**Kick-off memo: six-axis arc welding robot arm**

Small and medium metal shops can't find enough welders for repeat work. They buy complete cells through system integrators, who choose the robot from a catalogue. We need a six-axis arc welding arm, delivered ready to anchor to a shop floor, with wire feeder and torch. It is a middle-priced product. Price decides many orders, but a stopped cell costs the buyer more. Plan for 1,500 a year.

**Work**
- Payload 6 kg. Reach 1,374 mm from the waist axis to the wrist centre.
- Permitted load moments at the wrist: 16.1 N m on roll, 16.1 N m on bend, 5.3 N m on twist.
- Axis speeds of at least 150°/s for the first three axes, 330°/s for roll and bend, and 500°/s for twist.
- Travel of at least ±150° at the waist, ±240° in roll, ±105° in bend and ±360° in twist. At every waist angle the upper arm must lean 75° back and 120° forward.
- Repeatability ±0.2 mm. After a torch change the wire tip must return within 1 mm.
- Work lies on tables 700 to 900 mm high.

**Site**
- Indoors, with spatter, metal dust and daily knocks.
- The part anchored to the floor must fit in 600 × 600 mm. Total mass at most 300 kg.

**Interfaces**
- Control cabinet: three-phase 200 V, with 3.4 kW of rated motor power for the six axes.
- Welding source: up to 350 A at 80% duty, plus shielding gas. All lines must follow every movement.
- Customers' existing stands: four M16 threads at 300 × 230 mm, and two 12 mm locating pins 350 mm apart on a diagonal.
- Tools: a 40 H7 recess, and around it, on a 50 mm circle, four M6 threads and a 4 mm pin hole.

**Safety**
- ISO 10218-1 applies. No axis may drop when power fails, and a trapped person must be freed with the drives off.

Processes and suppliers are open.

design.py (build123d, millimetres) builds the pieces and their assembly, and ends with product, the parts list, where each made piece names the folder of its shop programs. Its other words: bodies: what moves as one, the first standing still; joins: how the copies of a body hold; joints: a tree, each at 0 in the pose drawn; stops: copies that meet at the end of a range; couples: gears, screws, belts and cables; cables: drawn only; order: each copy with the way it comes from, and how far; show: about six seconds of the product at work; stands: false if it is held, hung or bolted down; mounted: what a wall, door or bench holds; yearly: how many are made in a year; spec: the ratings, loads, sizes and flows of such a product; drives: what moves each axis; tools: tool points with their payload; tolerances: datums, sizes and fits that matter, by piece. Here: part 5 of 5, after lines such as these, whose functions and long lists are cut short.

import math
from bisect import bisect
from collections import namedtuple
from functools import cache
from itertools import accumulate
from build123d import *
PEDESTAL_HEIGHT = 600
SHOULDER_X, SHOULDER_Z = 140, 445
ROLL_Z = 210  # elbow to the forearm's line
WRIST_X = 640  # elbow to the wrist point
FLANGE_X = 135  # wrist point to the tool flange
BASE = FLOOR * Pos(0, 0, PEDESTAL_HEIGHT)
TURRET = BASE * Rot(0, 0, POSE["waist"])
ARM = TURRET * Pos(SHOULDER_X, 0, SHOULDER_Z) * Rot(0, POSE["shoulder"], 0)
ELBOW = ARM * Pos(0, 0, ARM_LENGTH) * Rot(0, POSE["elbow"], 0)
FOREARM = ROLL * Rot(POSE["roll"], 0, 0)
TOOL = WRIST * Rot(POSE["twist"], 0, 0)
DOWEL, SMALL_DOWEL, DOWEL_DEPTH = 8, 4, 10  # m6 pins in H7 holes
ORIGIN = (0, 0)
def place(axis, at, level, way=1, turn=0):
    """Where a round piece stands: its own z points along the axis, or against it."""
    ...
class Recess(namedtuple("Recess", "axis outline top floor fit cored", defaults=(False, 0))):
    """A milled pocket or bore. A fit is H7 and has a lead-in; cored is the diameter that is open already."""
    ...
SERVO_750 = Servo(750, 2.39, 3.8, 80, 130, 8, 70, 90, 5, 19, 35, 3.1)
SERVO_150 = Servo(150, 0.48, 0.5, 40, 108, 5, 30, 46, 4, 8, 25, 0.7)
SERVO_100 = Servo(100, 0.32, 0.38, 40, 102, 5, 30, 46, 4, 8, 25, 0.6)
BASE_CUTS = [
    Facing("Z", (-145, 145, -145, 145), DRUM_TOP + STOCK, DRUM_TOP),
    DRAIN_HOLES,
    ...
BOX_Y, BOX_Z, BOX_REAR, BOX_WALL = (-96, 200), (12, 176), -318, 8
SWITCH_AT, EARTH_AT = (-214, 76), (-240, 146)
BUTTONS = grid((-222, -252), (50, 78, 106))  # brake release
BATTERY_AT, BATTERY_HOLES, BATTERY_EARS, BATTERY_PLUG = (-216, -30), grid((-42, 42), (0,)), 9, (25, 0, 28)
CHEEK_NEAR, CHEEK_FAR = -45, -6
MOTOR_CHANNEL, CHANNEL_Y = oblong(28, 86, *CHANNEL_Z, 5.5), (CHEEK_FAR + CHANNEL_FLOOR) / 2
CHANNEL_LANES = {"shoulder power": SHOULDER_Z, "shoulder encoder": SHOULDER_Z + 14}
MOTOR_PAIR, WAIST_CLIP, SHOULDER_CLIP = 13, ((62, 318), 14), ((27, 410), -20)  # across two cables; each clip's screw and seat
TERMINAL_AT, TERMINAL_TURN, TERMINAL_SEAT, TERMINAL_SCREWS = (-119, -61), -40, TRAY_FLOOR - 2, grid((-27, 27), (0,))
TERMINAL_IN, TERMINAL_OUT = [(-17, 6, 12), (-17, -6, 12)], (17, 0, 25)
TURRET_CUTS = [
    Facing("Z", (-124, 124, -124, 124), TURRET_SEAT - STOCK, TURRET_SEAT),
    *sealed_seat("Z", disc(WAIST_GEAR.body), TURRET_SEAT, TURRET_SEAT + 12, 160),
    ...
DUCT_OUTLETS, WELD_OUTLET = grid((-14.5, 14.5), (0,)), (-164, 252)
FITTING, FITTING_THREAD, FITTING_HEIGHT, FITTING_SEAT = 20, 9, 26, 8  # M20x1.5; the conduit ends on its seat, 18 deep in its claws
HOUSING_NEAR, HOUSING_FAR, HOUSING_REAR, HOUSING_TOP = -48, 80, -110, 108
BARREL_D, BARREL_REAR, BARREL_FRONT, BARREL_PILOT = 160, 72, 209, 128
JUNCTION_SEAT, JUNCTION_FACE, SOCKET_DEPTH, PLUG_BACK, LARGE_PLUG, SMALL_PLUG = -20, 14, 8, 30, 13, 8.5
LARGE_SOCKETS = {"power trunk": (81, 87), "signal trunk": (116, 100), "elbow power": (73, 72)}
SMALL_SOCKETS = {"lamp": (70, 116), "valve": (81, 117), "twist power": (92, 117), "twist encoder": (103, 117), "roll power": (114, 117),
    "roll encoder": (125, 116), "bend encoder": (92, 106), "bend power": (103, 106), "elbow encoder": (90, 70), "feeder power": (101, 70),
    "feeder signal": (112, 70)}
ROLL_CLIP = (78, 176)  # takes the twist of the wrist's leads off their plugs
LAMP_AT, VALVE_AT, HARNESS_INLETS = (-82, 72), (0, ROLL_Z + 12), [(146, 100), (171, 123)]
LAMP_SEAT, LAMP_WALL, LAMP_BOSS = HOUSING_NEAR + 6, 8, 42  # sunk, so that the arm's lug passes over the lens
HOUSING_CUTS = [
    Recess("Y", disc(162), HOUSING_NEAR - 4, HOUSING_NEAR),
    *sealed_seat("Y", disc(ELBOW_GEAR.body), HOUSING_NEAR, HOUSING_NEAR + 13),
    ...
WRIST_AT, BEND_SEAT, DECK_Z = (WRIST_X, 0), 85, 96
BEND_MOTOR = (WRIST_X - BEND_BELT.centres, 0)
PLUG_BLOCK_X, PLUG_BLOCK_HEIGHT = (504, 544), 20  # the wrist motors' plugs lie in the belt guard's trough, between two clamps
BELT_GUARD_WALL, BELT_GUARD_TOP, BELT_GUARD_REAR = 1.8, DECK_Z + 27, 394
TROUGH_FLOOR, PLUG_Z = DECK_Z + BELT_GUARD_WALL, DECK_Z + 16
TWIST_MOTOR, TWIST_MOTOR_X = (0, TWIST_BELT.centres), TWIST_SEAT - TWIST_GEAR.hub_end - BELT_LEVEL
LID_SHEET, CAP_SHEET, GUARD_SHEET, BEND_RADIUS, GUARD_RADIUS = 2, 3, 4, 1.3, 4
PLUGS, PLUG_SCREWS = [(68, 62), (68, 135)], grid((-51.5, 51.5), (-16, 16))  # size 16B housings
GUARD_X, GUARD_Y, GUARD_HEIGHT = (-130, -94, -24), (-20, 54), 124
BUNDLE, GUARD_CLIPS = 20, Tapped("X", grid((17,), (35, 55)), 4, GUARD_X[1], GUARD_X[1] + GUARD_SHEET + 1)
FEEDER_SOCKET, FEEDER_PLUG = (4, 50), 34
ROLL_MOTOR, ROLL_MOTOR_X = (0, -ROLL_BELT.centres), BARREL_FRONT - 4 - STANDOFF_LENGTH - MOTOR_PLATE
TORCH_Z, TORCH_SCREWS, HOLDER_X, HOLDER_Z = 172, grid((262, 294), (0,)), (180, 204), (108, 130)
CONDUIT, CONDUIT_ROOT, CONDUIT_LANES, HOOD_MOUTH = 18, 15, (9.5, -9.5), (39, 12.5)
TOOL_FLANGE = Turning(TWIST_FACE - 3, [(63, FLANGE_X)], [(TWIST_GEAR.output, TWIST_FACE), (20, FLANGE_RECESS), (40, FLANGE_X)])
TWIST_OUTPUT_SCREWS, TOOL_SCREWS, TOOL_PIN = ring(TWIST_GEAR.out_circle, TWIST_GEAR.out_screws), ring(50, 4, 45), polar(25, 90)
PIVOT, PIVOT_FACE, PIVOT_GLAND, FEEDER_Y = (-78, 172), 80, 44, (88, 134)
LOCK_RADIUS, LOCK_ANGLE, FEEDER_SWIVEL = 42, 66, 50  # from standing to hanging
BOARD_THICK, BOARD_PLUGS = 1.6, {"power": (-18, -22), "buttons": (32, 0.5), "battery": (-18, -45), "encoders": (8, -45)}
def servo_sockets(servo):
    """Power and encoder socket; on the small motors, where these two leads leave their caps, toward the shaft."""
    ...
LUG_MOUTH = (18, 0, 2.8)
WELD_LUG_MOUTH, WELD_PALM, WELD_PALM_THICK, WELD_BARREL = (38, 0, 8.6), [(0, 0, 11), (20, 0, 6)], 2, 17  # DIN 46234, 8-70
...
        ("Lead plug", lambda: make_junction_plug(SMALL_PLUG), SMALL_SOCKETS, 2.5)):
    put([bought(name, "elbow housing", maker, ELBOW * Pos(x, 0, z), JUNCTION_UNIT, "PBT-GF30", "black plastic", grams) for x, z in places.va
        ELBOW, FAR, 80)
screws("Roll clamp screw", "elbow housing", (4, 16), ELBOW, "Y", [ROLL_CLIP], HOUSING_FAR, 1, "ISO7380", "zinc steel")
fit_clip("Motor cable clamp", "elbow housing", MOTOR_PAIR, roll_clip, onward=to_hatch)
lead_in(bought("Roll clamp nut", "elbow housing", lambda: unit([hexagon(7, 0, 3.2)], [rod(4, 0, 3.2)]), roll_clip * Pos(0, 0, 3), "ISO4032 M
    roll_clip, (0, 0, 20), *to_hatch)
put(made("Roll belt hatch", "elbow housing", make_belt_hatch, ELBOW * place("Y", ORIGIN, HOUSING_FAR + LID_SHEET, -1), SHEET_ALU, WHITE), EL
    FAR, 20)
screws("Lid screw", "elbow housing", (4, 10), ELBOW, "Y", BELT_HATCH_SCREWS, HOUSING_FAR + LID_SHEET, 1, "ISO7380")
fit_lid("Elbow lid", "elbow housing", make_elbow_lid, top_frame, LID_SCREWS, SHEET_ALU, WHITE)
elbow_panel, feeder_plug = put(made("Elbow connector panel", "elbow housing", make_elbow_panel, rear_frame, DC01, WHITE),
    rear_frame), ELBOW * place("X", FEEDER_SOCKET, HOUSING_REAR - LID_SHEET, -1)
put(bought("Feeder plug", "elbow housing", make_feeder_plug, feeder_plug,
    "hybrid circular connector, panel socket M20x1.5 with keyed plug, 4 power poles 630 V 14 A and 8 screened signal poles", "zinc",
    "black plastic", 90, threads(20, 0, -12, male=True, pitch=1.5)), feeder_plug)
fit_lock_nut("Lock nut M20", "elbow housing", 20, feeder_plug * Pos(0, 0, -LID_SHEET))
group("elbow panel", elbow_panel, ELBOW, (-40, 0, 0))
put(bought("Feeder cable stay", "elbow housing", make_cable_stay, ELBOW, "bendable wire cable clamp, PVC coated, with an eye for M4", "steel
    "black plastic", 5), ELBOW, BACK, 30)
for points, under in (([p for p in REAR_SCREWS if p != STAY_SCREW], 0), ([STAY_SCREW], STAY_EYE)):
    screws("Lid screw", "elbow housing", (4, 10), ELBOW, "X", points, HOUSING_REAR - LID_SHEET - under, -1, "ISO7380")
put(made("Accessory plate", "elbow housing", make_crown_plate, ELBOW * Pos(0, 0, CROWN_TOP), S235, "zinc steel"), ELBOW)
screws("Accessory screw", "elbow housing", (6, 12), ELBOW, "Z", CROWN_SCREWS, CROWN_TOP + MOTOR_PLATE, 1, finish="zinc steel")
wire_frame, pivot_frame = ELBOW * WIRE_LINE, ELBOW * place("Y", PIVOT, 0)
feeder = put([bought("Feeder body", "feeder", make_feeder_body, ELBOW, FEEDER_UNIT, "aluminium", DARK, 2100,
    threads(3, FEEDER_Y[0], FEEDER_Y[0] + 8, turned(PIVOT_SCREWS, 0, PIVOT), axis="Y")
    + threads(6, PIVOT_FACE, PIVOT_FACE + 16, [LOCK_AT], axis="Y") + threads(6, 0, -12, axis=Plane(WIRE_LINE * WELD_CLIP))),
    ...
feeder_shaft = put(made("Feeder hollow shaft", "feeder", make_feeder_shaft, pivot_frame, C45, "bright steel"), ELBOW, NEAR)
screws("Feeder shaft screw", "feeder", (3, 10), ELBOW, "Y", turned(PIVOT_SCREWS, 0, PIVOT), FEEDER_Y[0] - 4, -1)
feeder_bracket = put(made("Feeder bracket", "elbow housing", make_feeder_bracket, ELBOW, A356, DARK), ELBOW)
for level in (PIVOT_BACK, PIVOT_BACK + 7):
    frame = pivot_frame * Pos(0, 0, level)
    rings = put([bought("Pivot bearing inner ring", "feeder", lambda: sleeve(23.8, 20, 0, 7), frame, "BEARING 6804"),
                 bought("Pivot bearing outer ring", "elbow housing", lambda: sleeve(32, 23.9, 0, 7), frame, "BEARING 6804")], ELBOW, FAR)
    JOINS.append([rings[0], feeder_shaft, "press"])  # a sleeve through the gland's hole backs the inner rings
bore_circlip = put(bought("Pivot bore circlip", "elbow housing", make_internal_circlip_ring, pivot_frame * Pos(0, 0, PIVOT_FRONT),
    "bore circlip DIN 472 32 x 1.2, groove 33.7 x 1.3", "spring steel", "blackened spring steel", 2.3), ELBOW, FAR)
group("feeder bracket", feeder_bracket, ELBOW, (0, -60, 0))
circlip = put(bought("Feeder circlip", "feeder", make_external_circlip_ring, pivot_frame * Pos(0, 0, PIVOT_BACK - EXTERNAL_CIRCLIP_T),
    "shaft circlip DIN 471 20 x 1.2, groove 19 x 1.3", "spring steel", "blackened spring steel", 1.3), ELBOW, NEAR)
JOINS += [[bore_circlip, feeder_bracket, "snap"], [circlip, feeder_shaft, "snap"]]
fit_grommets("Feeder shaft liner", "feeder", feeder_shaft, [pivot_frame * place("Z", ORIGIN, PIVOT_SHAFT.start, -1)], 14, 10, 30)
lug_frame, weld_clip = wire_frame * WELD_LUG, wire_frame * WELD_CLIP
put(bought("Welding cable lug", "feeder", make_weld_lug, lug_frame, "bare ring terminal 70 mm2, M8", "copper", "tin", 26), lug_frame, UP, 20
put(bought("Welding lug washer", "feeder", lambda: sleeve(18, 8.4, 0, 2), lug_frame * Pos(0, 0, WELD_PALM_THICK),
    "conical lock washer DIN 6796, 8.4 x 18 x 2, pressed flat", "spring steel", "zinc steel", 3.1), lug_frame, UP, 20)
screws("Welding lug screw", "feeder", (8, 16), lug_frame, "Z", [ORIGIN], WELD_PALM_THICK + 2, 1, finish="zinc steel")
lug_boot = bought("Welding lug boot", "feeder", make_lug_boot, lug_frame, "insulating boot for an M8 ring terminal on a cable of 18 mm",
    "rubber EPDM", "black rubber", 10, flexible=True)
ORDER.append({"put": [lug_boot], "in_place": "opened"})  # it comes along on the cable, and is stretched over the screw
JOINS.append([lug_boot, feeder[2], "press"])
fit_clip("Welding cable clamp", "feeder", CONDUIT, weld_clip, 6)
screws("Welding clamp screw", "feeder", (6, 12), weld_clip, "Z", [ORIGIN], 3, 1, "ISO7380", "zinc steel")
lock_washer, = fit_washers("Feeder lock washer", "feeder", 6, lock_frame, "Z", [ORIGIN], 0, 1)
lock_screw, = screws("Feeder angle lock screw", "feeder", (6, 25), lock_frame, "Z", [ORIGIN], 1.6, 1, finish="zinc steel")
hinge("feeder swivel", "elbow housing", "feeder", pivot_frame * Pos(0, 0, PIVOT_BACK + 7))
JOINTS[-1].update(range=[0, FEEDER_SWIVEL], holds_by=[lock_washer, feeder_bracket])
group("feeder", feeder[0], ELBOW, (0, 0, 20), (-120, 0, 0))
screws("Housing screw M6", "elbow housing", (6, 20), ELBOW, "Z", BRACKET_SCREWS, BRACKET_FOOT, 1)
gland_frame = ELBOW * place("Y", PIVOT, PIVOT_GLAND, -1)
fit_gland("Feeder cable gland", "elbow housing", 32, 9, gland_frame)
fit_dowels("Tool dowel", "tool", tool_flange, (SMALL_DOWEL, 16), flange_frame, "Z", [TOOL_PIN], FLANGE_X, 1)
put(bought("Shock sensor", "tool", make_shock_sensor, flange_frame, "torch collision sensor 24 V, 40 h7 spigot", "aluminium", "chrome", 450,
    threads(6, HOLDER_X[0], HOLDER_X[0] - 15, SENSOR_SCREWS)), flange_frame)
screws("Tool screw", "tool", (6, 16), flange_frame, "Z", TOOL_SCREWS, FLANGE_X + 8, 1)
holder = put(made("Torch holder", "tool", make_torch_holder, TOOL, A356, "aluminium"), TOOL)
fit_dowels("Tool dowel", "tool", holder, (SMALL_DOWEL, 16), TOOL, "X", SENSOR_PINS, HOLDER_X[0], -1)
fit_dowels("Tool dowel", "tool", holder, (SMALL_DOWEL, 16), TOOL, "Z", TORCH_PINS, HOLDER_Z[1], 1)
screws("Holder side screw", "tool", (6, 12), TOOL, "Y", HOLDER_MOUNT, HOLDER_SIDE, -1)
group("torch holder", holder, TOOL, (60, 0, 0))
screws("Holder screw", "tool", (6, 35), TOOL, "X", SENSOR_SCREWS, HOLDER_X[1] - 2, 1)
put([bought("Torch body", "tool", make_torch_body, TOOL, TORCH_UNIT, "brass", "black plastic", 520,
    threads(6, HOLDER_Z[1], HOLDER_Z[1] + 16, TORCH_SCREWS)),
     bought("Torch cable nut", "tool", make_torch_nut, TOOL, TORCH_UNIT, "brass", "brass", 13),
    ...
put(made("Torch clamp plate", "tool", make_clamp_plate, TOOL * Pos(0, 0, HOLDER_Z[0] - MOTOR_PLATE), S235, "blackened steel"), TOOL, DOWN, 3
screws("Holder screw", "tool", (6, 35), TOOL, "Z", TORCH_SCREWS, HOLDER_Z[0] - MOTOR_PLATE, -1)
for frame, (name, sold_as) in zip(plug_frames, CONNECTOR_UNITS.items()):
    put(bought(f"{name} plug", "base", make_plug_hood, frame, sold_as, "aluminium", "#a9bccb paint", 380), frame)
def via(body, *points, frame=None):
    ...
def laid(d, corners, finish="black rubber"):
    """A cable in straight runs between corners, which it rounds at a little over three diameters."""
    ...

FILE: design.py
def two_leads(d, corners):
    """A red and a black lead side by side."""
    beside = Vector(heading(FRAMES[corners[0][0]], (1, 1, 1))) * 0.38 * d
    return [laid(d, [(body, at + beside * side) for body, at in corners], f"{colour} plastic") for side, colour in ((1, "red"), (-1, "black"))]


def hung(d, stations, finish="black rubber"):
    """A conduit or cable that swings free through stations (body, frame, point, way)."""
    return {"d": d, "finish": finish, "through": [[body, point(frame, at), heading(frame, tuple(Vector(way).normalized()))] for body, frame, at,
        way in stations]}


def through_waist(name, socket, u, tube, onward, finish, depth=10):
    """From a socket of the panel through the base's neck to its place in the waist's tube, and onward."""
    d, y, z = LANES[name]
    return laid(d, via("base", (u, 0, -depth), (u, 0, -max(32, depth + 14)), frame=socket) + via("base", (-208, y, z), (-100, y, z))
        + via("base", (*tube, z), frame=TURRET) + onward, finish)


def through_turret(name, socket, u, tube, hole, run, onward, finish, depth=10, lower=0):
    """On over the loop that takes up the waist's twist, and down through its clamp and the lid to the level run in the tray."""
    loop = via("turret", (*tube, LOOP_TOP - lower), (*hole, LOOP_TOP - lower), (*hole, run))
    return through_waist(name, socket, u, tube, loop + onward, finish, depth)


def to_outlet(k):
    return via("turret", (0, 0, -38), (0, 0, FITTING_SEAT), frame=outlets[k])


def through_clip(body, frame, d, lift, *stations):
    """Along the eye of a P-clip, so far above its middle."""
    x, _, z = clip_eye(d)
    return via(body, *((x, y, z + lift) for y in stations), frame=frame)


def into(body, frame, socket, run):
    return via(body, (socket[0] + run, *socket[1:]), socket, frame=frame)


def through_hood(k, u):
    return via("upper arm", (u, *HOOD_MOUTH), (u, 10, HOOD_MOUTH[1]), (u, -18, -26), frame=hood_frames[k])


def through_arm(u):
    x, _, z = clip_eye(BUNDLE)
    clamped = via("upper arm", *((x + math.copysign(4.8, u), y, z) for y in (-24, 24)), frame=arm_clip)
    return through_hood(0, u) + clamped + through_hood(1, -u)[::-1]


def from_junction(name, y):
    """Out of its plug, as far as y."""
    x, z = (LARGE_SOCKETS | SMALL_SOCKETS)[name]
    return via("elbow housing", (x, PLUG_BACK, z), (x, y, z))

def to_wrist(name, d, y, z, finish):
    """From the junction through its clamp, loose in its lane (y, z) of the roll's tube and past the bend motor, to the trough's clamp."""
    x, _, lift = clip_eye(MOTOR_PAIR)
    riser = (ROLL_CLIP[0] + x + y, HOUSING_FAR - 8 - lift + z)
    return laid(d, from_junction(name, riser[1])
        + via("elbow housing", (*riser, ROLL_CLIP[1] - 16), *((*p, ROLL_Z + z) for p in (riser, (riser[0], y), (150, y))))
        + via("forearm", (258, y, z), (292, 9 * y, 4 + z), (335, 9 * y, 24 + z), (408 - z / 2, 2 * y, 62 + z),
            *((x, 1.6 * y, PLUG_Z + 0.8 * z) for x in (452 - z / 2, PLUG_BLOCK_X[0]))), finish)


def slack_loop(side):
    """Up the bend's tube, once round on the belt guard's roof, and down through the trough's clamp."""
    s, roof = -0.8 * side, BELT_GUARD_TOP + 3
    corners = [(-3.4, s, 108), (-3.4, s, roof + 2), (27.7 + s, s, roof + 2), (27.7 + s, -31.2 - s, roof), (-3 - s / 2, -31.2 - s, roof),
        (-25 - s / 2, -s, roof), (-44, -s, roof), (-62, -s, PLUG_Z), (PLUG_BLOCK_X[1] - WRIST_X, -s, PLUG_Z)]
    return via("wrist", (3.4, s, TWIST_LEAD_Z), (3.4, s, 81)) + via("forearm", *corners, frame=FOREARM * Pos(*WRIST_AT))


def motor_leads(body, servo, where, onward):
    """Power and encoder lead of a small motor; onward gives the way of each from its side of the motor."""
    return [laid(d, via(body, at, frame=where) + onward(at[1]), finish) for at, (d, finish) in zip(servo_sockets(servo), WRIST_LEADS)]


POWER, SIGNAL, HOSE = "black rubber", "grey rubber", "#d8d2bd plastic"
COAX_RUN = TERMINAL_SEAT + TERMINAL_OUT[2]
LOOP_TOP, TRAY_RUN, CLIP_EYE, BUNDLE_X = 398, 253, clip_eye(CONDUIT), GUARD_X[1] + GUARD_SHEET + clip_eye(BUNDLE)[2]
WRIST_LEADS, TWIST_LEAD_Z = ((5, POWER), (4, SIGNAL)), TWIST_MOTOR[1] + servo_sockets(SERVO_100)[0][0]
WAIST_RUN, ENCODER_RUN = WAIST_CLIP[0][1] + clip_eye(MOTOR_PAIR)[0], CHANNEL_LANES["shoulder encoder"]
power_socket, signal_socket = plug_frames
sheath_end = via("turret", (46, *TERMINAL_OUT[1:]), frame=terminal_frame)  # here the gas hose parts from the coaxial cable
waist_sockets = waist_motor * Rot(180, 0, 0)
# Supplies, all fused in the controller's cabinet, whose two-channel stop circuit cuts the amplifiers and the brake outputs:
#   200 V three-phase from one amplifier a motor, by the power plug, three times as much at peak: shoulder 9 A on the 40 A
#     poles; waist and elbow 4 A on the 16 A poles; roll and bend 1.6 A, twist 1.1 A and feeder 0.8 A on the 10 A poles.
#     An earth core runs to each motor's frame, and so to its link, and one to a lug in the upper arm; the connector box
#     and base have an earth wire of their own
#   24 V 3 A for six brakes, by the power plug and the brake release board, whose buttons open one brake each while the
#     controller's enabling switch gives them their supply, in a power cut from a 24 V 7 Ah battery in the cabinet.
#     A suppressor across each coil lets it fall off against 37 V
#   5 V 1 A and data for seven encoders, by the signal plug; 3.6 V from the battery, by the board, keeps their counts
#   24 V 0.5 A for gas valve, lamp, pressure switch and shock sensor, by the signal plug. The sensor's pair runs in the torch
#     cable to the feeder, and with the feeder's encoder through the screened signal poles of the feeder's plug
#   36 V 350 A welding current at 80% duty, by its own socket: two FEP cables of 35 mm2, for 200 C, to the terminal block in
#     the turret, then one coaxial cable of 70 mm2, for 90 C, round the gas hose to a lug on the feeder's brass guide, in which
#     the torch cable is seated. It returns by the work's own lead
# Each of the six axes has a power and brake cable and a screened encoder cable. One power and one signal trunk run to the
# junction in the elbow housing, which feeds elbow, roll, bend, twist, feeder, valve and lamp.
CABLES = [
    through_waist("waist power", power_socket, -28, (9, 5), via("turret", (9, 5, WAIST_RUN))
        + through_clip("turret", waist_clip, MOTOR_PAIR, 2.5, -17, 34) + into("turret", waist_sockets, servo_sockets(SERVO_750)[0], 40), POWER),
    through_waist("waist encoder", signal_socket, -28, (16, -3), via("turret", (16, -3, WAIST_RUN))
        + through_clip("turret", waist_clip, MOTOR_PAIR, -4, -20, 42) + into("turret", waist_sockets, servo_sockets(SERVO_750)[1], 20), SIGNAL),
    through_waist("shoulder power", power_socket, -14, (9, -11), via("turret", (9, -11, 340))
        + through_clip("turret", shoulder_clip, MOTOR_PAIR, -2.5, -20, SHOULDER_Z - SHOULDER_CLIP[0][1])
        + via("turret", (55, 0, CHEEK_FAR - CHANNEL_Y), (55, 0, -73), frame=shoulder_motor), POWER),
    through_waist("shoulder encoder", signal_socket, -16, (8, -3), via("turret", (8, -3, 340))
        + through_clip("turret", shoulder_clip, MOTOR_PAIR, 4, -20, ENCODER_RUN - SHOULDER_CLIP[0][1])
        + via("turret", (36, CHANNEL_Y, ENCODER_RUN), (79, CHANNEL_Y, ENCODER_RUN))
        + via("turret", (61, -18, -40), (61, -18, -150), (48, -4, -150), frame=shoulder_motor), SIGNAL),
    through_turret("power trunk", power_socket, 12, (-3, -14), (BUNDLE_X, -9), TRAY_RUN,
        via("turret", (-80, -75, TRAY_RUN), (-10, -126, TRAY_RUN + 3)) + to_outlet(1), POWER),
    through_turret("signal trunk", signal_socket, 12, (-7, -5), (BUNDLE_X, 1), TRAY_RUN,
        via("turret", (-90, -80, TRAY_RUN - 2), (-14, -137, TRAY_RUN)) + to_outlet(0), SIGNAL),
    *[through_turret(f"weld {k + 1}", weld_frame, 10 * k - 5, (-3, 10 * k + 4), (BUNDLE_X, 10 * k + 33), TRAY_RUN,
        into("turret", terminal_frame, port, -50 - 6 * k), POWER, 14) for k, port in enumerate(TERMINAL_IN)],
    through_turret("gas", gas_frame, 0, (-13, 9), (BUNDLE_X + 6.5, 38), COAX_RUN + 4,
        via("turret", (-90, 0, COAX_RUN + 4), (-90, -76, COAX_RUN + 4)) + sheath_end, HOSE, GAS_TAIL, 14),
    laid(14, via("turret", TERMINAL_OUT, frame=terminal_frame) + sheath_end),
    laid(CONDUIT, sheath_end + via("turret", (4, WELD_OUTLET[0], COAX_RUN), (96, *WELD_OUTLET)) + via("turret", (0, 0, 0), frame=outlets[2])),
    laid(4, via("base", GAS_BRANCH, frame=gas_frame) + via("base", (0, 0, GAS_BRANCH[2]), (0, 0, 24), frame=sense_frame)
        + via("base", (-268, 60, 192), (SWITCH_AT[0] - 17, 60, 192))),  # gas to the switch
    # The gas hose parts from the welding cable at the feeder's clamp, and loops back to the valve clear of the upper arm
    hung(6, [("feeder", weld_clip, (CLIP_EYE[0], 14, CLIP_EYE[2]), (-2, 2, -3)), ("elbow housing", ELBOW, (70, -10, 318), (-2, -8, -1)),
        ("elbow housing", valve_frame, (-60, -26, 28), FAR), ("elbow housing", valve_frame, (-34, 0, 28), AHEAD)], HOSE),
    hung(6, [("elbow housing", valve_frame, (34, 0, 28), AHEAD), ("elbow housing", ELBOW, (66, 84, 290), (0, 2, 5)),
        ("feeder", wire_frame, (12, 0, 180), BACK)], HOSE),
    *[hung(CONDUIT, [*(("turret", outlet, (0, 0, z), UP) for z in (FITTING_SEAT, FITTING_HEIGHT)), ("turret", TURRET, bow, (2, 0, 3)),
        ("upper arm", hood_frames[0], (u, 56, HOOD_MOUTH[1]), NEAR), ("upper arm", hood_frames[0], (u, HOOD_MOUTH[0] + 1, HOOD_MOUTH[1]), NEAR)])
      for outlet, bow, u in zip(outlets, ((174, -218, 416), (194, -222, 408)), CONDUIT_LANES)],
    laid(9, through_arm(CONDUIT_LANES[0]), SIGNAL), laid(10, through_arm(CONDUIT_LANES[1]), POWER),
    laid(3, via("upper arm", LUG_MOUTH, (36, 0, LUG_MOUTH[2]), frame=arm_earth) + through_hood(0, CONDUIT_LANES[1])[::-1], "#9ac83c plastic"),
    *[hung(CONDUIT, [("upper arm", hood_frames[1], (u, HOOD_MOUTH[0] + 1, HOOD_MOUTH[1]), FAR), ("upper arm", hood_frames[1], (u, 62, HOOD_MOUTH[1]),
        FAR), ("elbow housing", ELBOW, bow, (9, 4, 3)), *(("elbow housing", inlet, (0, 0, z), DOWN) for z in (FITTING_HEIGHT, FITTING_SEAT))])
      for inlet, bow, u in zip(inlets, ((110, -180, 46), (130, -164, 88)), CONDUIT_LANES)],
    *[laid(d, via("elbow housing", (0, 0, FITTING_SEAT), frame=inlet) + via("elbow housing", (x, y, z)) + from_junction(name, y)[::-1], finish)
        for inlet, (x, z), (name, d, y, finish) in zip(inlets, HARNESS_INLETS, (("power trunk", 10, 64, POWER), ("signal trunk", 9, 62, SIGNAL)))],
    laid(8, from_junction("elbow power", 58) + via("elbow housing", (-82, 58, 72))
        + into("elbow housing", elbow_motor, servo_sockets(SERVO_750)[0], 32), POWER),
    laid(4, from_junction("elbow encoder", 45) + via("elbow housing", (60, 45, 52), (-60, 45, 52), (-53, 58, 19))
        + into("elbow housing", elbow_motor, servo_sockets(SERVO_750)[1], 15), SIGNAL),
    *two_leads(1.5, from_junction("lamp", 38) + via("elbow housing", (30, 38, 84), *((LAMP_AT[0], LAMP_SEAT + y, LAMP_AT[1]) for y in (44, 30)))),
    *[laid(d, from_junction(name, 55 + y) + via("elbow housing", (60, 55 + y, 61), (-50, 8 + y, 61))
        + via("elbow housing", (y, 0, -32), (y, 0, -12), frame=feeder_plug), finish)
        for name, y, (d, finish) in zip(("feeder power", "feeder signal"), (-3, 3), WRIST_LEADS)],
    *two_leads(1.5, from_junction("valve", 38)
        + via("elbow housing", (106, 38, 190), (106, 38, VALVE_AT[1]), (106, *VALVE_AT), (BARREL_REAR + 14, *VALVE_AT))),
    *motor_leads("elbow housing", SERVO_150, roll_motor, lambda side: via("elbow housing",
        *((119.5 + 1.8 * side, y, ROLL_Z + ROLL_MOTOR[1] + side) for y in (23, 57)))
        + from_junction("roll encoder" if side > 0 else "roll power", 57)[::-1]),
    *[to_wrist(f"{joint} {kind}", d, z * side, z, finish) for kind, side, (d, finish) in zip(("power", "encoder"), (1, -1), WRIST_LEADS)
        for joint, z in (("twist", -3), ("bend", 3))],
    *motor_leads("forearm", SERVO_150, bend_motor, lambda side: via("forearm", (BEND_MOTOR[0] + 23, side, 56 + side), (408 - side / 2, 0, 62 + side),
        *((x, 0, PLUG_Z + 0.8 * side) for x in (452 - side / 2, PLUG_BLOCK_X[0])))),
    *motor_leads("wrist", SERVO_100, twist_motor, slack_loop),
    hung(9, [("elbow housing", feeder_plug, (0, 0, FEEDER_PLUG), UP), ("elbow housing", ELBOW, (-175, -10, 75), (0, -4, 7)),
        ("elbow housing", ELBOW, STAY_LOOP, STAY_WAY), ("elbow housing", ELBOW, (-108, -20, 160), (7, 3, 4)),
        ("elbow housing", gland_frame, (0, 0, 22), DOWN), ("feeder", pivot_frame, (0, 0, FEEDER_Y[0] + 10), UP)]),
    hung(CONDUIT, [("turret", outlets[2], (0, 0, 0), UP), ("turret", outlets[2], (0, 0, 18), UP), ("turret", TURRET, (198, -246, 335), (-5, -7, 9)),
        ("upper arm", clip_frames[0], CLIP_EYE, NEAR), ("upper arm", ARM, (-42, -172, 330), UP),
                   ("upper arm", clip_frames[1], CLIP_EYE, NEAR), ("elbow housing", ELBOW, (64, -176, 206), (2, 8, 9)),
                       ("elbow housing", ELBOW, (136, 42, 394), (2, 6, 9)), ("feeder", wire_frame, (-14, 16, 256), (2, 3, -4)),
                       ("feeder", weld_clip, (CLIP_EYE[0], 8, CLIP_EYE[2]), NEAR), ("feeder", lug_frame, WELD_LUG_MOUTH, BACK)]),
    hung(12, [*(("feeder", wire_frame, (0, 0, z), UP) for z in (CABLE_SOCKET, 270)), ("elbow housing", ELBOW, (201, 87, 526), (6, -2, 9)),
        ("elbow housing", ELBOW, (370, 28, 652), (9, -2, 0)), ("forearm", ELBOW, (560, -52, 508), (9, -2, -8)),
        ("tool", TOOL, (TORCH_BODY[0], 0, TORCH_Z), AHEAD)], "#b3324a rubber"),
    hung(4, [("tool", TOOL, (157, 0, 32), UP), ("tool", TOOL, (146, 0, 104), UP), ("tool", TOOL, (184, 0, 144), (6, 0, 1)),
        ("tool", TOOL, (TORCH_BODY[0] + 26, 0, TORCH_Z - 10), (2, 0, 1))]),
    laid(5, via("base", (30, 0, -10), (30, 0, -26), frame=power_socket)
        + via("base", (*BOARD_PLUGS["power"], 28), (*BOARD_PLUGS["power"], BOARD_THICK), frame=board_frame), POWER),
    *two_leads(1.5, via("base", (30, 0, -10), (30, 0, -22), frame=signal_socket)
        + via("base", (*BOARD_PLUGS["encoders"], 24), (*BOARD_PLUGS["encoders"], BOARD_THICK), frame=board_frame)),
    *two_leads(1.5, via("base", BATTERY_PLUG, (25, 0, 42), (-35, 0, 42), (-35, 0, 58), (70, 0, 58), frame=battery_frame)
        + via("base", (*BOARD_PLUGS["battery"], 26), (*BOARD_PLUGS["battery"], BOARD_THICK), frame=board_frame)),
    *two_leads(1.5, via("base", (*SWITCH_AT, BOX_Z[1] - 11.5), (*SWITCH_AT, 152)) + via("base", (36, -8, -26), (36, -8, -10), frame=signal_socket)),
    *[lead for k, (x, z) in enumerate(sorted(BUTTONS, key=lambda p: p[1]))
      for lead in two_leads(1.2, via("base", (x, BOX_Y[1] - 23, z), (x, 160, z)) + via("base", (0, 7.5 - 3 * k, 18), (0, 7.5 - 3 * k, BOARD_THICK),
          frame=board_frame * Pos(*BOARD_PLUGS["buttons"])))],
    *[hung(d, [("base", socket, HOOD_GLAND, BACK), ("base", BASE, (-450, y, -150), DOWN),
        ("base", BASE, (-440, y + 190, d / 2 - PEDESTAL_HEIGHT), FAR)])
        for socket, (_, y), d in zip(plug_frames, PLUGS, (20, 16))],
    hung(5, [("base", earth_frame, LUG_MOUTH, AHEAD), ("base", BASE, (-270, 196, 226), BACK), ("base", BASE, (-330, 180, 150), (-2, 0, -2)),
        ("base", BASE, (-450, 160, -150), DOWN), ("base", BASE, (-425, 325, 3 - PEDESTAL_HEIGHT), FAR)], "#9ac83c plastic"),  # earth
]


def seats(cuts):
    """The large seats that are finished by circling are held to H7, like those that are bored."""
    large = [cut for cut in cuts if isinstance(cut, Recess) and cut.fit and cut.outline[0][2] > 50]
    return [{"at": point(place(cut.axis, cut.outline[0][:2], (cut.top + cut.floor) / 2)), "d": 2 * cut.outline[0][2], "size": "H7"} for cut in large]


TOLERANCES = {name: {"features": seats(cuts)} for name, cuts in (("Base", BASE_CUTS), ("Turret", TURRET_CUTS), ("Elbow housing", HOUSING_CUTS))}
# The tool's pilot and its dowel hole are held closely to each other, so that both go in at once
TOLERANCES["Tool flange"] = {"features": [{"at": point(place("Z", at, FLANGE_X - 2)), "d": d, "size": "H7", "position": 0.02}
    for d, at in ((TOOL_FLANGE.inside[-1][0], ORIGIN), (SMALL_DOWEL, TOOL_PIN))]}

def copies(name):
    shape = MAKERS[name]()
    return [where * shape for where in PLACES[name]]


if __name__ == "__main__":
    assembly = Compound(children=[
        *copies("Floor plate"),  # Floor plate
        *copies("Pedestal column"),  # Pedestal column
        *copies("Pedestal top"),  # Pedestal top
        *copies("Foot dowel"),  # Foot dowel
        *copies("Foot diamond pin"),  # Foot diamond pin
        *copies("Turret"),  # Turret
        *copies("Waist cable funnel"),  # Waist cable funnel
        *copies("Waist shaft seal"),  # Waist shaft seal
        *copies("Waist reducer case"),  # Waist reducer case
        *copies("Waist reducer output"),  # Waist reducer output
        *copies("Waist reducer input gear"),  # Waist reducer input gear
        *copies("Waist reducer lip seal"),  # Waist reducer lip seal
        *copies("Waist reducer main bearing"),  # Waist reducer main bearing
        *copies("Waist reducer disc"),  # Waist reducer disc
        *copies("Waist reducer input bearing"),  # Waist reducer input bearing
        *copies("O-ring 175 x 2"),  # O-ring 175 x 2
        *copies("O-ring 88 x 2"),  # O-ring 88 x 2
        *copies("Waist gear wheel"),  # Waist gear wheel
        *copies("Waist hub screw"),  # Waist hub screw
        *copies("Waist hub bearing inner ring"),  # Waist hub bearing inner ring
        *copies("Waist hub bearing outer ring"),  # Waist hub bearing outer ring
        *copies("Waist hub bearing balls"),  # Waist hub bearing balls
        *copies("Waist case screw"),  # Waist case screw
        *copies("Base"),  # Base
        *copies("Diamond pin"),  # Diamond pin
        *copies("Waist stop pin"),  # Waist stop pin
        *copies("Waist stop sleeve"),  # Waist stop sleeve
        *copies("Grease outlet plug"),  # Grease outlet plug
        *copies("Reducer output screw"),  # Reducer output screw
        *copies("O-ring 50 x 1.5"),  # O-ring 50 x 1.5
        *copies("Waist cable tube"),  # Waist cable tube
        *copies("Cable tube screw"),  # Cable tube screw
        *copies("Waist tube grommet"),  # Waist tube grommet
        *copies("Foot washer"),  # Foot washer
        *copies("Foot bolt"),  # Foot bolt
        *copies("O-ring 70 x 1.5"),  # O-ring 70 x 1.5
        *copies("Servo 750 W stator"),  # Servo 750 W stator
        *copies("Servo 750 W rotor"),  # Servo 750 W rotor
        *copies("Servo 750 W brake"),  # Servo 750 W brake
        *copies("Servo 750 W encoder"),  # Servo 750 W encoder
        *copies("Waist pinion"),  # Waist pinion
        *copies("Waist pinion bearing inner ring"),  # Waist pinion bearing inner ring
        *copies("Waist pinion bearing outer ring"),  # Waist pinion bearing outer ring
        *copies("Waist pinion bearing balls"),  # Waist pinion bearing balls
        *copies("Pinion screw, thread lock"),  # Pinion screw, thread lock
        *copies("Motor screw M5"),  # Motor screw M5
        *copies("Plug sealing ring"),  # Plug sealing ring
        *copies("Grease plug"),  # Grease plug
        *copies("Motor cable clamp"),  # Motor cable clamp
        *copies("Clamp screw"),  # Clamp screw
        *copies("Connector box"),  # Connector box
        *copies("Housing screw M6"),  # Housing screw M6
        *copies("Cable entry grommet"),  # Cable entry grommet
        *copies("Brake release board"),  # Brake release board
        *copies("Board screw"),  # Board screw
        *copies("Brake release button"),  # Brake release button
        *copies("Connector panel"),  # Connector panel
        *copies("Clinch nut"),  # Clinch nut
        *copies("Spare socket plate"),  # Spare socket plate
        *copies("Lid screw"),  # Lid screw
        *copies("Blanking plug"),  # Blanking plug
        *copies("Lock nut M16"),  # Lock nut M16
        *copies("Hose grommet"),  # Hose grommet
        *copies("Controller socket"),  # Controller socket
        *copies("Socket screw"),  # Socket screw
        *copies("Signal socket"),  # Signal socket
        *copies("Welding current socket"),  # Welding current socket
        *copies("Gas coupling"),  # Gas coupling
        *copies("Panel nut"),  # Panel nut
        *copies("Battery lid"),  # Battery lid
        *copies("Encoder battery"),  # Encoder battery
        *copies("Gas pressure switch"),  # Gas pressure switch
        *copies("Earth lug"),  # Earth lug
        *copies("Earth washer"),  # Earth washer
        *copies("Earth screw"),  # Earth screw
        *copies("Shoulder reducer case"),  # Shoulder reducer case
        *copies("Shoulder reducer output"),  # Shoulder reducer output
        *copies("Shoulder reducer input gear"),  # Shoulder reducer input gear
        *copies("Shoulder reducer lip seal"),  # Shoulder reducer lip seal
        *copies("Shoulder reducer main bearing"),  # Shoulder reducer main bearing
        *copies("Shoulder reducer disc"),  # Shoulder reducer disc
        *copies("O-ring 155 x 2"),  # O-ring 155 x 2
        *copies("O-ring 50 x 2"),  # O-ring 50 x 2
        *copies("Shoulder case screw"),  # Shoulder case screw
        *copies("O-ring 95 x 1.5"),  # O-ring 95 x 1.5
        *copies("Servo 1500 W stator"),  # Servo 1500 W stator
        *copies("Servo 1500 W rotor"),  # Servo 1500 W rotor
        *copies("Servo 1500 W brake"),  # Servo 1500 W brake
        *copies("Servo 1500 W encoder"),  # Servo 1500 W encoder
        *copies("Motor screw M8"),  # Motor screw M8
        *copies("Input gear screw, thread lock"),  # Input gear screw, thread lock
        *copies("Shoulder cable grommet"),  # Shoulder cable grommet
        *copies("Shoulder motor cover"),  # Shoulder motor cover
        *copies("Dowel"),  # Dowel
        *copies("Stop block"),  # Stop block
        *copies("Shoulder stop buffer"),  # Shoulder stop buffer
        *copies("Shoulder stop buffer pad"),  # Shoulder stop buffer pad
        *copies("Shoulder stop buffer plate"),  # Shoulder stop buffer plate
        *copies("Stop block screw"),  # Stop block screw
        *copies("Welding terminal housing"),  # Welding terminal housing
        *copies("Welding terminal"),  # Welding terminal
        *copies("Turret lid"),  # Turret lid
        *copies("Cable grommet"),  # Cable grommet
        *copies("Cable loop guard"),  # Cable loop guard
        *copies("Harness clamp"),  # Harness clamp
        *copies("Cable duct cover"),  # Cable duct cover
        *copies("Duct screw"),  # Duct screw
        *copies("Welding cable gland"),  # Welding cable gland
        *copies("Blanking cap"),  # Blanking cap
        *copies("Lifting eye"),  # Lifting eye
        *copies("Upper arm"),  # Upper arm
        *copies("Centring bush"),  # Centring bush
        *copies("Arm harness clamp"),  # Arm harness clamp
        *copies("Arm clamp screw"),  # Arm clamp screw
        *copies("Output washer M14, 300 HV"),  # Output washer M14, 300 HV
        *copies("Shoulder output screw"),  # Shoulder output screw
        *copies("Conduit fitting"),  # Conduit fitting
        *copies("Elbow housing"),  # Elbow housing
        *copies("Elbow reducer case"),  # Elbow reducer case
        *copies("Elbow reducer output"),  # Elbow reducer output
        *copies("Elbow reducer input gear"),  # Elbow reducer input gear
        *copies("Elbow reducer lip seal"),  # Elbow reducer lip seal
        *copies("Elbow reducer main bearing"),  # Elbow reducer main bearing
        *copies("Elbow reducer disc"),  # Elbow reducer disc
        *copies("O-ring 118 x 2"),  # O-ring 118 x 2
        *copies("Elbow case screw"),  # Elbow case screw
        *copies("Elbow stop buffer"),  # Elbow stop buffer
        *copies("Elbow stop buffer pad"),  # Elbow stop buffer pad
        *copies("Elbow stop buffer plate"),  # Elbow stop buffer plate
        *copies("Servo lamp"),  # Servo lamp
        *copies("Servo lamp lens"),  # Servo lamp lens
        *copies("Lamp nut"),  # Lamp nut
        *copies("Gas valve"),  # Gas valve
        *copies("Output washer M10, 300 HV"),  # Output washer M10, 300 HV
        *copies("Shoulder cap"),  # Shoulder cap
        *copies("Elbow cap"),  # Elbow cap
        *copies("Arm hatch"),  # Arm hatch
        *copies("Conduit hood"),  # Conduit hood
        *copies("Conduit clip"),  # Conduit clip
        *copies("Hood screw"),  # Hood screw
        *copies("Roll ring"),  # Roll ring
        *copies("Roll reducer housing"),  # Roll reducer housing
        *copies("Roll reducer output"),  # Roll reducer output
        *copies("Roll reducer wave generator"),  # Roll reducer wave generator
        *copies("Roll pulley"),  # Roll pulley
        *copies("Pulley screw, thread lock"),  # Pulley screw, thread lock
        *copies("Roll reducer screw"),  # Roll reducer screw
        *copies("Motor standoff"),  # Motor standoff
        *copies("Servo 150 W stator"),  # Servo 150 W stator
        *copies("Servo 150 W rotor"),  # Servo 150 W rotor
        *copies("Servo 150 W brake"),  # Servo 150 W brake
        *copies("Servo 150 W encoder"),  # Servo 150 W encoder
        *copies("Roll motor plate"),  # Roll motor plate
        *copies("Wrist motor screw"),  # Wrist motor screw
        *copies("Motor pulley 24"),  # Motor pulley 24
        *copies("Pulley set screw, thread lock"),  # Pulley set screw, thread lock
        *copies("Roll belt"),  # Roll belt
        *copies("Roll plate screw"),  # Roll plate screw
        *copies("Roll ring screw"),  # Roll ring screw
        *copies("Roll flange"),  # Roll flange
        *copies("Roll output screw"),  # Roll output screw
        *copies("Roll cable tube"),  # Roll cable tube
        *copies("Forearm"),  # Forearm
        *copies("Bend reducer housing"),  # Bend reducer housing
        *copies("Bend reducer output"),  # Bend reducer output
        *copies("Bend reducer wave generator"),  # Bend reducer wave generator
        *copies("Bend pulley"),  # Bend pulley
        *copies("Pulley flange"),  # Pulley flange
        *copies("Bend reducer screw"),  # Bend reducer screw
        *copies("Bend motor plate"),  # Bend motor plate
        *copies("Bend belt"),  # Bend belt
        *copies("Bend belt guard"),  # Bend belt guard
        *copies("Wrist plug block"),  # Wrist plug block
        *copies("Cover screw"),  # Cover screw
        *copies("Lead clamp 14"),  # Lead clamp 14
        *copies("Lead clamp 9"),  # Lead clamp 9
        *copies("Cable guide ring"),  # Cable guide ring
        *copies("Guide ring screw"),  # Guide ring screw
        *copies("Wrist body"),  # Wrist body
        *copies("Bend cable tube"),  # Bend cable tube
        *copies("Bend output screw"),  # Bend output screw
        *copies("Servo 100 W stator"),  # Servo 100 W stator
        *copies("Servo 100 W rotor"),  # Servo 100 W rotor
        *copies("Servo 100 W brake"),  # Servo 100 W brake
        *copies("Servo 100 W encoder"),  # Servo 100 W encoder
        *copies("Twist motor plate"),  # Twist motor plate
        *copies("Motor pulley 21"),  # Motor pulley 21
        *copies("Wrist cover"),  # Wrist cover
        *copies("Wrist cover screw"),  # Wrist cover screw
        *copies("Twist belt"),  # Twist belt
        *copies("Twist reducer housing"),  # Twist reducer housing
        *copies("Twist reducer output"),  # Twist reducer output
        *copies("Twist reducer wave generator"),  # Twist reducer wave generator
        *copies("Twist pulley"),  # Twist pulley
        *copies("Twist reducer screw"),  # Twist reducer screw
        *copies("Tool flange"),  # Tool flange
        *copies("Forearm cover"),  # Forearm cover
        *copies("Elbow motor cover"),  # Elbow motor cover
        *copies("Harness junction"),  # Harness junction
        *copies("Junction screw"),  # Junction screw
        *copies("Trunk plug"),  # Trunk plug
        *copies("Lead plug"),  # Lead plug
        *copies("Roll clamp screw"),  # Roll clamp screw
        *copies("Roll clamp nut"),  # Roll clamp nut
        *copies("Roll belt hatch"),  # Roll belt hatch
        *copies("Elbow lid"),  # Elbow lid
        *copies("Elbow connector panel"),  # Elbow connector panel
        *copies("Feeder plug"),  # Feeder plug
        *copies("Lock nut M20"),  # Lock nut M20
        *copies("Feeder cable stay"),  # Feeder cable stay
        *copies("Accessory plate"),  # Accessory plate
        *copies("Accessory screw"),  # Accessory screw
        *copies("Feeder body"),  # Feeder body
        *copies("Feeder motor"),  # Feeder motor
        *copies("Feeder wire guide"),  # Feeder wire guide
        *copies("Feeder pressure knob"),  # Feeder pressure knob
        *copies("Feeder inlet collar"),  # Feeder inlet collar
        *copies("Feeder inlet nipple"),  # Feeder inlet nipple
        *copies("Feeder outlet boot"),  # Feeder outlet boot
        *copies("Feeder hollow shaft"),  # Feeder hollow shaft
        *copies("Feeder shaft screw"),  # Feeder shaft screw
        *copies("Feeder bracket"),  # Feeder bracket
        *copies("Pivot bearing inner ring"),  # Pivot bearing inner ring
        *copies("Pivot bearing outer ring"),  # Pivot bearing outer ring
        *copies("Pivot bore circlip"),  # Pivot bore circlip
        *copies("Feeder circlip"),  # Feeder circlip
        *copies("Feeder shaft liner"),  # Feeder shaft liner
        *copies("Welding cable lug"),  # Welding cable lug
        *copies("Welding lug washer"),  # Welding lug washer
        *copies("Welding lug screw"),  # Welding lug screw
        *copies("Welding lug boot"),  # Welding lug boot
        *copies("Welding cable clamp"),  # Welding cable clamp
        *copies("Welding clamp screw"),  # Welding clamp screw
        *copies("Feeder lock washer"),  # Feeder lock washer
        *copies("Feeder angle lock screw"),  # Feeder angle lock screw
        *copies("Feeder cable gland"),  # Feeder cable gland
        *copies("Tool dowel"),  # Tool dowel
        *copies("Shock sensor"),  # Shock sensor
        *copies("Tool screw"),  # Tool screw
        *copies("Torch holder"),  # Torch holder
        *copies("Holder side screw"),  # Holder side screw
        *copies("Holder screw"),  # Holder screw
        *copies("Torch body"),  # Torch body
        *copies("Torch cable nut"),  # Torch cable nut
        *copies("Torch neck"),  # Torch neck
        *copies("Torch tip holder"),  # Torch tip holder
        *copies("Torch gas nozzle"),  # Torch gas nozzle
        *copies("Torch clamp plate"),  # Torch clamp plate
        *copies("Controller plug"),  # Controller plug
        *copies("Signal plug"),  # Signal plug
    ])

product = {
    "name": "Six-axis arc welding robot arm on a pedestal",
    "yearly": 1500,
    "pieces": PIECES,
    "bodies": BODIES,
    "joins": JOINS,
    "joints": JOINTS,
    "stops": [{"joint": "feeder swivel", "at": at, "between": [lock_screw, feeder_bracket]} for at in (0, FEEDER_SWIVEL)],
    "couples": COUPLES,
    "drives": DRIVES,
    "tools": [{"on": tool_flange, "at": point(TOOL, (FLANGE_X, 0, 0)), "payload_kg": 6}],
    "cables": CABLES,
    "order": ORDER,
    "show": [
        {"move": {"shoulder": -45, "elbow": -10, "roll": 55, "bend": -60}, "seconds": 1.2},
        {"move": {"waist": 60, "twist": 90}, "seconds": 1},
        {"move": {"shoulder": -15, "elbow": 5, "bend": -35}, "seconds": 0.8},
        {"move": {"waist": 25, "shoulder": -8, "elbow": -6, "twist": 40}, "seconds": 1.4, "steady": True},
        {"move": {"waist": -115, "shoulder": -45, "elbow": -10, "bend": -60, "twist": -60}, "seconds": 1.4},
        {"move": {"waist": 0, "shoulder": 0, "elbow": 0, "roll": 0, "bend": 0, "twist": 0}, "seconds": 1.2},
    ],
    "tolerances": TOLERANCES,
    "stands": False,  # four M20 anchors hold the floor plate
    "mounted": [floor_plate],
    "spec": {"grams": 264000, "volts": 200, "watts": 3400,
             "loads": [{"joint": joint, "newton_metres": moment} for joint, moment in (("roll", 16.1), ("bend", 16.1), ("twist", 5.3))]},
}
